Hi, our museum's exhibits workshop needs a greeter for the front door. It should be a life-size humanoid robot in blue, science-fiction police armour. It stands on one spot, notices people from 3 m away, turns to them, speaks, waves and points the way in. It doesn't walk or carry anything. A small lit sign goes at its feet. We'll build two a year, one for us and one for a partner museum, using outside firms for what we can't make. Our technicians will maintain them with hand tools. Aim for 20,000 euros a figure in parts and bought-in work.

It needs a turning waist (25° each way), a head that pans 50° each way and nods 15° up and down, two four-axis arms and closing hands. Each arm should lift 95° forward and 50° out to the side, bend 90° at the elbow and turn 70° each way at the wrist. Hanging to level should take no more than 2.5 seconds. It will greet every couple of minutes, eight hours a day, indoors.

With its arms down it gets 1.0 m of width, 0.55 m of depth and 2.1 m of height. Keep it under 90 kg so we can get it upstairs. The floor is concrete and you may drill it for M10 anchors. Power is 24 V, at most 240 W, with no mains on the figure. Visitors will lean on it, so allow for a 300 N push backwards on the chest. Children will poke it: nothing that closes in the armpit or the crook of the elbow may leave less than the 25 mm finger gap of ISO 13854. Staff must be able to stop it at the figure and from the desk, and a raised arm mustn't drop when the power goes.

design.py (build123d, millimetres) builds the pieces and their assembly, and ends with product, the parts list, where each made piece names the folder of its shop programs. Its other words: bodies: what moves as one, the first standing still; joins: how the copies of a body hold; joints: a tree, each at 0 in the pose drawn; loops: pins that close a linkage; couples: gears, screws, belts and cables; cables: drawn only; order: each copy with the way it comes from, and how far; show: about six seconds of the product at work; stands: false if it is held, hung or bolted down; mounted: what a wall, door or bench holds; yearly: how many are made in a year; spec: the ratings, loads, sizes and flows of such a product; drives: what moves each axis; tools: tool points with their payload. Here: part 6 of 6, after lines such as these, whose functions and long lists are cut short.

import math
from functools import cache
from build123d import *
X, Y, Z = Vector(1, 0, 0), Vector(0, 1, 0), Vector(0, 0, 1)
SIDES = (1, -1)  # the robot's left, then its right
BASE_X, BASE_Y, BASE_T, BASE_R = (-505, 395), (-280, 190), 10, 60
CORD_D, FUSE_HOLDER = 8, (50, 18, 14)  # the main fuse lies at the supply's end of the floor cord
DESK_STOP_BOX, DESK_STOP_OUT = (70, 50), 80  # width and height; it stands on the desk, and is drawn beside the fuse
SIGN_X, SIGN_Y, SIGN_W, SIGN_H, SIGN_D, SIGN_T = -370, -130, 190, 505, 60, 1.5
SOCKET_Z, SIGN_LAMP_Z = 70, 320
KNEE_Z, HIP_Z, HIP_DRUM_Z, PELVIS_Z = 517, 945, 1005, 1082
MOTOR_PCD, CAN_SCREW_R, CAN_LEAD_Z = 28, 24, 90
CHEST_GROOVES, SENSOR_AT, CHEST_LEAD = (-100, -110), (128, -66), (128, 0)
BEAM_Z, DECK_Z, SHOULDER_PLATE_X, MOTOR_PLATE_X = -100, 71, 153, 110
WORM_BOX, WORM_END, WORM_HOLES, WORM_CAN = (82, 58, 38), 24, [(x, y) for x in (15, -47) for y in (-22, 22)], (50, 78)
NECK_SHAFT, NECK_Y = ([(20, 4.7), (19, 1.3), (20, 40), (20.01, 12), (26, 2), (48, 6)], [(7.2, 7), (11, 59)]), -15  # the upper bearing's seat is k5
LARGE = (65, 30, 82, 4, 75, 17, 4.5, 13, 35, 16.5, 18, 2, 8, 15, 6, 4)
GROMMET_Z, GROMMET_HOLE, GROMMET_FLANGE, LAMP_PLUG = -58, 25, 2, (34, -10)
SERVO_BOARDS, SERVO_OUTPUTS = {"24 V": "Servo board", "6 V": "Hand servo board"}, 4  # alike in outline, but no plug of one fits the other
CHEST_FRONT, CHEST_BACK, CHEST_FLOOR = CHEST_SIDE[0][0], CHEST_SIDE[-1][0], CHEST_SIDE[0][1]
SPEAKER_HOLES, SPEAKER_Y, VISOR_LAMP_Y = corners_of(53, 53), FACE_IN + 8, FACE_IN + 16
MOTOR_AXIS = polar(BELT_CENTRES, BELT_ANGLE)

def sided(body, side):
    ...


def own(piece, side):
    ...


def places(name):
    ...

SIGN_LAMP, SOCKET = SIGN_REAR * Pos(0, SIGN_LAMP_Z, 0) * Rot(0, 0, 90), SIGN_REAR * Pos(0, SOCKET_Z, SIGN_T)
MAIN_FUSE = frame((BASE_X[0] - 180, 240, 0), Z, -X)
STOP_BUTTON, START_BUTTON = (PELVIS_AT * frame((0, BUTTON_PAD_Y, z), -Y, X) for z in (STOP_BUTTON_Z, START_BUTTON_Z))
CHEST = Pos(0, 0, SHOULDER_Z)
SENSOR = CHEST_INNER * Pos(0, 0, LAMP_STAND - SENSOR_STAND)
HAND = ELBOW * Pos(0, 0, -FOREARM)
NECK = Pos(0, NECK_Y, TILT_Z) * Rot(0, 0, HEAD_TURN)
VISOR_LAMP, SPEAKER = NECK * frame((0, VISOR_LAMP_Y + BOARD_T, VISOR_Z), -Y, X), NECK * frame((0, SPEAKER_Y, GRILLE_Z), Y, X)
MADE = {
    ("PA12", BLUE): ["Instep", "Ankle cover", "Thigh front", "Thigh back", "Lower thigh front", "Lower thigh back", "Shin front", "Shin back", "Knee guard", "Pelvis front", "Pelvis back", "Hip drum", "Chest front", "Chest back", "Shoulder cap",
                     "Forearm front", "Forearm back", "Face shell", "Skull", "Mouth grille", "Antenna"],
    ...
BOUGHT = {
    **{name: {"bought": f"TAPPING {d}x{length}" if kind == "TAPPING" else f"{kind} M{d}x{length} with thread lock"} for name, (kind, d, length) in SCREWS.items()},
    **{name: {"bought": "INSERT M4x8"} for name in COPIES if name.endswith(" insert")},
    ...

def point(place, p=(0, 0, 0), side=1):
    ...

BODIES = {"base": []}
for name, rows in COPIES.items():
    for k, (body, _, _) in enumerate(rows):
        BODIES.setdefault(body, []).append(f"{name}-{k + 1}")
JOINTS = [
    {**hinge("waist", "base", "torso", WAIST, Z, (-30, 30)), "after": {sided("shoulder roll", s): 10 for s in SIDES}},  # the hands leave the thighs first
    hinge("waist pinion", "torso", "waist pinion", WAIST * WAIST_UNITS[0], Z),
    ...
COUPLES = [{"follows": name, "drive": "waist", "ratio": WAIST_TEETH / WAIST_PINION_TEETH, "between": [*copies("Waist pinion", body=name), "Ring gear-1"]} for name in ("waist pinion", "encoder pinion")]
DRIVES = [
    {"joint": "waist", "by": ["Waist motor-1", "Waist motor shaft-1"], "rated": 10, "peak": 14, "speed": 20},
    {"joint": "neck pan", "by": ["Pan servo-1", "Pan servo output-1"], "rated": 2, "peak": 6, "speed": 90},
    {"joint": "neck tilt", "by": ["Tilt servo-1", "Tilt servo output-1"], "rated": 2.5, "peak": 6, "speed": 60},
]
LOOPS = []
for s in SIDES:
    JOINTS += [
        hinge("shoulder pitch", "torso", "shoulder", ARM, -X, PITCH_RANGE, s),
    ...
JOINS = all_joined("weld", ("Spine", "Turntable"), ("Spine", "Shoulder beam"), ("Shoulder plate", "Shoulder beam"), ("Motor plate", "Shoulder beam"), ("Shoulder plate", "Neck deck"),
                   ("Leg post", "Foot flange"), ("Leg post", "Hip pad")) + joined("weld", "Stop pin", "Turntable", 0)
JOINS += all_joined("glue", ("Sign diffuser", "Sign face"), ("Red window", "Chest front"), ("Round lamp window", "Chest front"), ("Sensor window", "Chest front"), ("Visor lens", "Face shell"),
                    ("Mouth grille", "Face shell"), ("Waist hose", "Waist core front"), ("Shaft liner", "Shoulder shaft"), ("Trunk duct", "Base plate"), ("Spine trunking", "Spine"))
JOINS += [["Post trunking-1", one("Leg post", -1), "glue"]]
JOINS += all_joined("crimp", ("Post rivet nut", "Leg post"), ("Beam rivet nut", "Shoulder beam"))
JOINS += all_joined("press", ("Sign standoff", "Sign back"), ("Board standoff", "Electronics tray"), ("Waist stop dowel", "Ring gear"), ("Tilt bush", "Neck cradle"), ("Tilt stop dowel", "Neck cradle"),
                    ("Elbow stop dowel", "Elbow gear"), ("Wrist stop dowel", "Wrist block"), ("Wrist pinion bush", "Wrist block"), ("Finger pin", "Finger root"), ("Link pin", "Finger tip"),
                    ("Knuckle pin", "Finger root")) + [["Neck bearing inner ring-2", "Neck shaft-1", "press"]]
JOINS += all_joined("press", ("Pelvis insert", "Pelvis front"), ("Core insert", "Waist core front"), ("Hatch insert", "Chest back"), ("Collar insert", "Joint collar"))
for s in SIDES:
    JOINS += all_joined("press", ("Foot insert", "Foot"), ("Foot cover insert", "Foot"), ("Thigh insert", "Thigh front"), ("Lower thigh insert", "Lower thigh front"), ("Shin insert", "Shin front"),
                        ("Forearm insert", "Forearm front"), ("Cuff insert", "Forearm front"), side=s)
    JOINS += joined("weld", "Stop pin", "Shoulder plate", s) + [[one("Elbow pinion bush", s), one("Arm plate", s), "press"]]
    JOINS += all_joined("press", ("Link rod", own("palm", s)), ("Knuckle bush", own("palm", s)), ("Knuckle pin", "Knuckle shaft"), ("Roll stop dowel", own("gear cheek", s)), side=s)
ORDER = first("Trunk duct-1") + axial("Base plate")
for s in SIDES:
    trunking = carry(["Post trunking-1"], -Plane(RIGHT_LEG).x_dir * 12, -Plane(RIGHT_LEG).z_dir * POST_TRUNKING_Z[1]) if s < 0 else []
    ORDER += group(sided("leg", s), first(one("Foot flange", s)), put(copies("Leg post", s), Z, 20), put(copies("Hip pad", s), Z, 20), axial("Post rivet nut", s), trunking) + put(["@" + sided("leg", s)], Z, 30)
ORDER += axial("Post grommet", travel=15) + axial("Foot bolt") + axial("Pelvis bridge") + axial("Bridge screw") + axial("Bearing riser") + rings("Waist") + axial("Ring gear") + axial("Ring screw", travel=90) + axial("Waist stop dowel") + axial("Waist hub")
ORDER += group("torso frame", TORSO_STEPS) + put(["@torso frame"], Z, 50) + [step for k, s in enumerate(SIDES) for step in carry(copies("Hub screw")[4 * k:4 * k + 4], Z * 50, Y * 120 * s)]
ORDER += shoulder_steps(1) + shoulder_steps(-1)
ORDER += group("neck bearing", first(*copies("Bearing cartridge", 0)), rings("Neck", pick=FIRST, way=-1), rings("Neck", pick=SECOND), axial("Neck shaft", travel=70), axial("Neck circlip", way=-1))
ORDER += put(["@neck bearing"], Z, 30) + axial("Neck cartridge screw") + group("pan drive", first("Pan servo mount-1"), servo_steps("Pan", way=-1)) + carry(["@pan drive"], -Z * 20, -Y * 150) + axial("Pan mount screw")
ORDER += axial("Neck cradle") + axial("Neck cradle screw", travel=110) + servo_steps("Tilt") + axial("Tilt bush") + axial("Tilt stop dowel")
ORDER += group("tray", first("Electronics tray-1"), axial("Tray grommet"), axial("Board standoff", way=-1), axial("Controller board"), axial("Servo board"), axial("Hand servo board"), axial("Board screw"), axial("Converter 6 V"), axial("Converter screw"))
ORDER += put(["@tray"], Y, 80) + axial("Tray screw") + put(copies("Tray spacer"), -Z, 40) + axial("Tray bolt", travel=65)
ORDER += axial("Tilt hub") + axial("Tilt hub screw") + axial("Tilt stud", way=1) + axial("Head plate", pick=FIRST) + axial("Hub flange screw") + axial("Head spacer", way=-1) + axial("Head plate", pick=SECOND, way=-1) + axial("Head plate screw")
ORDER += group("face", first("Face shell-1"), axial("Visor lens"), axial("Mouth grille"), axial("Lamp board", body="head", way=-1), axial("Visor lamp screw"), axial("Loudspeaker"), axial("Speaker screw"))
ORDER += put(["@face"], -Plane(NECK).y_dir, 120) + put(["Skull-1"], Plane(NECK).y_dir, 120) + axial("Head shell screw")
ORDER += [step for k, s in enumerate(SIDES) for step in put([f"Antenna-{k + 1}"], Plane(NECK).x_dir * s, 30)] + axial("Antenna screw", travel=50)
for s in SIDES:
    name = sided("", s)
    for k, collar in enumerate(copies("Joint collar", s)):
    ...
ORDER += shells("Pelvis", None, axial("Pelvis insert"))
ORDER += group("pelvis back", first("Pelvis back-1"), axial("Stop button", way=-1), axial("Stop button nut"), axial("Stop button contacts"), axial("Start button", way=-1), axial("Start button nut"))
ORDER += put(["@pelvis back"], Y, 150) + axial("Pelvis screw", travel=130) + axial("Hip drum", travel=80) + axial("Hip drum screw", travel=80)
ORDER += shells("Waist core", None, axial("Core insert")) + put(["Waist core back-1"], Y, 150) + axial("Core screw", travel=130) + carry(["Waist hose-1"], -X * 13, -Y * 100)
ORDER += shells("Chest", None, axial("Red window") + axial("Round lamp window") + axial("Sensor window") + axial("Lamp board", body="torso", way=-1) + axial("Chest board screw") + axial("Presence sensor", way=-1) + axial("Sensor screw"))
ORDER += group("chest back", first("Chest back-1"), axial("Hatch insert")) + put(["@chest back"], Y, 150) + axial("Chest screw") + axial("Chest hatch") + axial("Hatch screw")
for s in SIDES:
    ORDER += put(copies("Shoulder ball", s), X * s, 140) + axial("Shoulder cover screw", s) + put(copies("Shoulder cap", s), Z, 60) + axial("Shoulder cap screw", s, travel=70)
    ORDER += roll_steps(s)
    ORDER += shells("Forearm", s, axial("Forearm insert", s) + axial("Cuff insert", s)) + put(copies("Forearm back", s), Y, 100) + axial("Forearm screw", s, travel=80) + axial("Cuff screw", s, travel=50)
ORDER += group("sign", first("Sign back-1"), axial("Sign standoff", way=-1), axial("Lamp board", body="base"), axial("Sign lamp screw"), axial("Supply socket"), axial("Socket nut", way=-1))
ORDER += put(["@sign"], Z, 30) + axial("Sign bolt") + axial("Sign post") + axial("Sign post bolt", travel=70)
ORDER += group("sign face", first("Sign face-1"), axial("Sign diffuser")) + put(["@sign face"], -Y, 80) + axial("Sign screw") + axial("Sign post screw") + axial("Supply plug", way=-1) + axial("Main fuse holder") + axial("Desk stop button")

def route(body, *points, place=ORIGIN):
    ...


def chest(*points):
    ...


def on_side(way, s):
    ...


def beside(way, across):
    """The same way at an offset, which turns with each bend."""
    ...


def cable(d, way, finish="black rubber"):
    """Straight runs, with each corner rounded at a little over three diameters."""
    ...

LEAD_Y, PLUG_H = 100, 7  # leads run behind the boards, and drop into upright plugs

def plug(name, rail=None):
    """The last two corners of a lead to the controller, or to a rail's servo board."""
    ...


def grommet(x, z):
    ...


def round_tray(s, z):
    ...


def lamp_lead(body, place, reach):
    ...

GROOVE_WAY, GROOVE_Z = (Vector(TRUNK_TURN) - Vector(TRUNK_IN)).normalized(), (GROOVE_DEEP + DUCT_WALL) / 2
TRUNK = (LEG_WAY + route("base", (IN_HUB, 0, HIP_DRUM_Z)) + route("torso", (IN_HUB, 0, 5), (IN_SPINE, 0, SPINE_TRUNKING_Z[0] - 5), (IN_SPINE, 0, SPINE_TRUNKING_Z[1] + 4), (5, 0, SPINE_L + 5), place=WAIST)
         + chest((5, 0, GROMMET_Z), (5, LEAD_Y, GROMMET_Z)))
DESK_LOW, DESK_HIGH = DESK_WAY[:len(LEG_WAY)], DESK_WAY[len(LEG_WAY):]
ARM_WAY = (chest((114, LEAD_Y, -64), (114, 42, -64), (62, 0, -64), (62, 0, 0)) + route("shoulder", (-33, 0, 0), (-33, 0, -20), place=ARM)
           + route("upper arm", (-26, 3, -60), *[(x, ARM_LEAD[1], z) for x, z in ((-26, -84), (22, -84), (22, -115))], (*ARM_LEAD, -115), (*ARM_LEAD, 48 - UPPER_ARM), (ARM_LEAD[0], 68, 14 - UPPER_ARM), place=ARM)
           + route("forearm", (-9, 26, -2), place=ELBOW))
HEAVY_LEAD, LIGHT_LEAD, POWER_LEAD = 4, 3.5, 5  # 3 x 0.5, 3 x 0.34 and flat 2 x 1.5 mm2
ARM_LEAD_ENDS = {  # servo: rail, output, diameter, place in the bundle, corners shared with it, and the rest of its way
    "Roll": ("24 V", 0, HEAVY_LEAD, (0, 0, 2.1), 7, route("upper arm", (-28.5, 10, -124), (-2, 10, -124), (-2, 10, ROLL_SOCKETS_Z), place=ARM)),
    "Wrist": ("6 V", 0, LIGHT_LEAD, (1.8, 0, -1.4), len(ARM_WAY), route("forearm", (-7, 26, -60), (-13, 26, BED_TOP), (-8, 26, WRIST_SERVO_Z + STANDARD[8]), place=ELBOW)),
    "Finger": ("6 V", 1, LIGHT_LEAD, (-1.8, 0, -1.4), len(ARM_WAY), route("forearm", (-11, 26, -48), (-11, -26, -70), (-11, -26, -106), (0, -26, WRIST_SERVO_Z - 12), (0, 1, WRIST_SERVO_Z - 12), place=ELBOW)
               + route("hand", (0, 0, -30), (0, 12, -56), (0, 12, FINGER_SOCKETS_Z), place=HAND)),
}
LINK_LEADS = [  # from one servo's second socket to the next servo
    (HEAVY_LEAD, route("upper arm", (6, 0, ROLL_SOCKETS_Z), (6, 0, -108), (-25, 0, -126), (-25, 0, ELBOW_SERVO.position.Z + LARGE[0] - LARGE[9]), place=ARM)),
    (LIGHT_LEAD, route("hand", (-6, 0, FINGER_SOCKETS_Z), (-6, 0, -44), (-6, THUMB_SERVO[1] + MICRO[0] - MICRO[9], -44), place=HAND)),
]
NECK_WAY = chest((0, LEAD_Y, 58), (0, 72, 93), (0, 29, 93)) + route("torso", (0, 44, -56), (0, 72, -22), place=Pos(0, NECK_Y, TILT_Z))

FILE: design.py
# Rails: 24 V from a supply off the figure that gives 20 A, so that it can blow a 10 A fuse. No mains comes onto the figure.
#   The main fuse lies in the floor cord at the supply's terminals, and guards the cord (2 x 1.5 + 2 x 0.5 mm2), the GX20 plug and socket and the trunk (flat, 2 x 1.5 mm2); the controller has 10 A of its own.
#   The trunk lies in a closed duct under the plate and in trunking in leg and spine, so it touches no steel edge and no screw.
#   Motor rail, 24 V, behind a soft-start transistor and a relay in series, both of which the stop buttons open: three bridges that limit at 1.9 A, the servo board, and the converter. The greeting takes about 4 A.
#   The relay closes without current, and the transistor then charges the rail in 30 ms at under 2 A. The dropped relay lays 2.2 ohms across the rail, so the back-driven servos brake: a raised arm sinks at about 25 deg/s.
#   6 V, 15 A (converter) to the hand servo board. The three links between boards and converter are flat 2 x 1.5 mm2.
#   5 V, 1 A (module on the controller), always live: processor, bus driver, encoders, presence sensor, audio player. Lamps: 24 V, 40 mA each.
# Waist motor and pitch motors: a DRV8871 bridge each, two-core leads of 4. Their three encoders: analogue inputs, three-core leads of 3.
# Servo board: roll and elbow (2.1 + 1.1 A at their limits; 0.5 mm2, 5 A fuse), pan and tilt (1.6 A each; 0.34 mm2, 3 A). Hand servo board: wrist (2.5 A), finger and thumb (1 + 0.7 A); 0.34 mm2, 3 A.
# No lead fits another rail. 24 V: XT60 trunk, XT30 servo board, Mini-Fit converter, JST VH servos and motors, JST PH lamps and buttons. 6 V: MSTB in, Micro-Fit servos. 5 V and signals: JST XH.
# All twelve servos hang on one serial wire, which a tri-state buffer drives. Each keeps its own torque limit, cuts out in a stall, and reports position and current:
#   the program halts at a held joint or above 8 A in all, and after the start button it ramps from where the joints lie.
# Stop button: the loop that feeds the relay's coil and the transistor's gate drive; it also runs down the trunk and through the floor cord's thin cores to a button at the desk. Start button: an input; one three-core lead of 3.
# Presence sensor: I2C, lead of 3. Loudspeaker and four lamp boards: two-core leads.
# Slack: a bight in each upper arm gives the 45 that the roll asks; another lies behind each elbow and behind the neck. The leads only twist in the shoulder's liner.
# Leads are pulled before the shells go on, and get their keyed plugs afterwards; a servo is unplugged where it sits. The plugs, and the ties that hold the leads to the frame, are left off
CABLES = [
    cable(CORD_D, route("base", (0, 0, -46), (0, 0, -90), place=SOCKET) + route("base", (BASE_X[0] - 10, 90, 70), (BASE_X[0] - 70, 170, CORD_D / 2))
          + route("base", (-45, 0, CORD_D / 2), (0, 0, FUSE_HOLDER[2] / 2), place=MAIN_FUSE), "#b8bcb8 rubber"),
    cable(3, route("base", *[(FUSE_HOLDER[0] + x, y, FUSE_HOLDER[2] / 2) for x, y in ((0, 0), (20, 0), (20, DESK_STOP_OUT - DESK_STOP_BOX[0] / 2))], place=MAIN_FUSE)),  # the cord's thin cores, on to the desk's stop button
    cable(POWER_LEAD, route("base", (0, 0, 13), place=SOCKET) + TRUNK + plug("supply")),
    cable(3, route("base", (4, 6, 44), place=STOP_BUTTON) + route("base", (DESK_HIGH[0][1].X, 12, STOP_BUTTON.position.Z + 6), (DESK_HIGH[0][1].X, DESK_HIGH[0][1].Y, PELVIS_Z)) + DESK_HIGH[1:] + plug("stop")),
    cable(3, route("base", (-3.5, 0, 13), place=SOCKET) + DESK_LOW + route("base", (-40, DESK_LOW[-1][1].Y, DESK_LOW[-1][1].Z), (-10, 30, STOP_BUTTON.position.Z - 6)) + route("base", (-10, -6, 44), place=STOP_BUTTON)),
    cable(2.5, route("base", (0, 0, 20), (0, 0, 36), place=START_BUTTON) + route("base", (0, -14, 36), place=STOP_BUTTON)),
    cable(2.5, lamp_lead("base", places("Lamp board")[0], 25) + route("base", (SIGN_X + 35, SIGN_Y + 25, BASE_T + SOCKET_Z + 40)) + beside(TRUNK, Z.cross(GROOVE_WAY) * 4.4) + plug("sign lamp")),
    cable(3, chest((SENSOR_AT[0], SENSOR.position.Y, -70), (SENSOR_AT[0], -100, -70), (44, -100, -70), (0, -40, -66)) + grommet(-1, -7) + plug("sensor")),
    cable(LIGHT_LEAD, chest((0, NECK_Y + LARGE[9], 22), (0, 16, 22), (-1, 16, GROMMET_Z + 7), (-1, LEAD_Y, GROMMET_Z + 7)) + plug(1, "24 V")),
    cable(LIGHT_LEAD, plug(2, "24 V")[::-1] + beside(NECK_WAY, X * -3.2) + route("neck", (-20, 38, 10), (-20, 34, 36), (-20, LARGE[1] / 2, 36), place=NECK)),
    cable(2.5, plug("speaker")[::-1] + NECK_WAY + route("head", (0, 36, 20), (0, 32, 76), (0, SPEAKER_Y + 34, 74), place=NECK)),
    cable(2.5, plug("visor lamp")[::-1] + beside(NECK_WAY, X * 3) + route("head", (6, 36, 20), (10, 32, 99), (LAMP_PLUG[0], -40, 99), place=NECK) + lamp_lead("head", VISOR_LAMP, 9)[::-1]),
]
for k, name in enumerate(("red lamp", "round lamp")):
    way = lamp_lead("torso", places("Lamp board")[k + 1], 8.2)
    CABLES.append(cable(2.5, way + route("torso", tuple(way[1][1] + Vector(22, 14, 0))) + grommet(-5, 2 - 4 * k) + plug(name)))
CABLES += [cable(POWER_LEAD, chest((-83, 44, z)) + round_tray(-1, z) + end) for z, end in ((14, plug("converter")), (-20, plug("supply", "6 V")))]
CABLES.append(cable(POWER_LEAD, plug("servo supply")[::-1] + plug("supply", "24 V")))
for k, (s, rail) in enumerate(zip(SIDES, SERVO_BOARDS)):
    side = sided("", s)
    CABLES.append(cable(2, plug("bus " + rail)[::-1] + plug("bus", rail), "grey plastic"))
    CABLES.append(cable(4, on_side(chest(*[(MOTOR_PLATE_X - WORM_BOX[2] / 2, y, z) for y, z in ((MOTOR_AXIS[0], MOTOR_AXIS[1] + WORM_BOX[0] - WORM_END + WORM_CAN[1]), (MOTOR_AXIS[0], 88), (84, 88))]), s) + plug(side + "pitch motor")))
    CABLES.append(cable(3, chest((s * 106, 17.5, -33)) + round_tray(s, -33) + plug(side + "pitch encoder")))
    can = places("Motor can")[k]
    start = route("torso", (17.5, 0, CAN_LEAD_Z), place=can) if s > 0 else route("torso", (0, 0, 38), (0, 0, CAN_LEAD_Z), place=can)
    CABLES.append(cable(4 - k, start + route("torso", (42, 0, CAN_LEAD_Z), place=can) + chest(*[(s * CHEST_LEAD[0], CHEST_LEAD[1], z) for z in (-200, -148)], (s * 110, 88, -148), (s * 110, LEAD_Y, -90))
                        + plug(("waist motor", "waist encoder")[k])))
    for volts, output, d, across, shared, rest in ARM_LEAD_ENDS.values():
        CABLES.append(cable(d, plug(output if s > 0 else SERVO_OUTPUTS - 1 - output, volts)[::-1] + on_side(beside(ARM_WAY, Vector(across))[:shared] + rest, s)))
    CABLES += [cable(d, on_side(way, s)) for d, way in LINK_LEADS]


# ---------------------------------------------------------------- the greeting: it lights up, turns to the visitor, waves, and shows the way to the door
def arm_pose(side, *angles):
    return {sided(joint, side): angle for joint, angle in zip(("shoulder pitch", "shoulder roll", "elbow", "wrist", "fingers", "thumb"), angles)}


SHOW = [
    {"light": True, "seconds": 0.2},
    {"move": {**arm_pose(-1, 0, 12), **arm_pose(1, 0, 12), "neck pan": -30}, "seconds": 0.4},
    {"move": {**arm_pose(-1, 62, 20, 90, -70, -25), **arm_pose(1, 10, 14, 30, 0, 30, 30), "waist": -16, "neck tilt": 12}, "seconds": 1.5},
    {"move": {**arm_pose(-1, 62, 42, 80, -35), "neck tilt": -8}, "seconds": 0.5},
    {"move": {**arm_pose(-1, 62, 20, 90, -70), "neck tilt": 4}, "seconds": 0.5},
    {"move": {**arm_pose(-1, 10, 14, 40, 0, 40, 45), **arm_pose(1, 45, 50, 25, 70, -25, 0), "waist": 18, "neck pan": 42, "neck tilt": 0}, "seconds": 1.7},
    {"move": {**arm_pose(-1, 0, 12, 0, 0, 0, 0), **arm_pose(1, 0, 12, 0, 0, 0, 0), "waist": 0, "neck pan": 0}, "seconds": 1.1},
    {"move": {**arm_pose(-1, 0, 0), **arm_pose(1, 0, 0)}, "seconds": 0.3},
]

product = {
    "name": "Museum greeter humanoid robot",
    "yearly": 2,
    "pieces": {**{name: {"folder": name.lower().replace(" ", "_"), "material": material, "finish": finish} for (material, finish), names in MADE.items() for name in names}, **BOUGHT},
    "bodies": BODIES,
    "joins": JOINS,
    "joints": JOINTS,
    "loops": LOOPS,
    "couples": COUPLES,
    "drives": DRIVES,
    "tools": [{"on": own("palm", s) + "-1", "at": point(HAND, (-20, 0, -90), s), "payload_kg": 0} for s in SIDES],  # it only gestures, and carries nothing
    "cables": CABLES,
    "order": ORDER,
    "show": SHOW,
    "stands": False,
    "mounted": ["Base plate-1"],  # by four M10 floor anchors, which belong to the building
    "spec": {
        "grams": 65000,
        "volts": 24,
        "watts": 240,
        "loads": [{"on": "Chest front-1", "newtons": 300, "way": [0, 1, 0], "at": point(CHEST, (0, CHEST_FRONT, -40))}],  # a visitor leans on it
    },
}
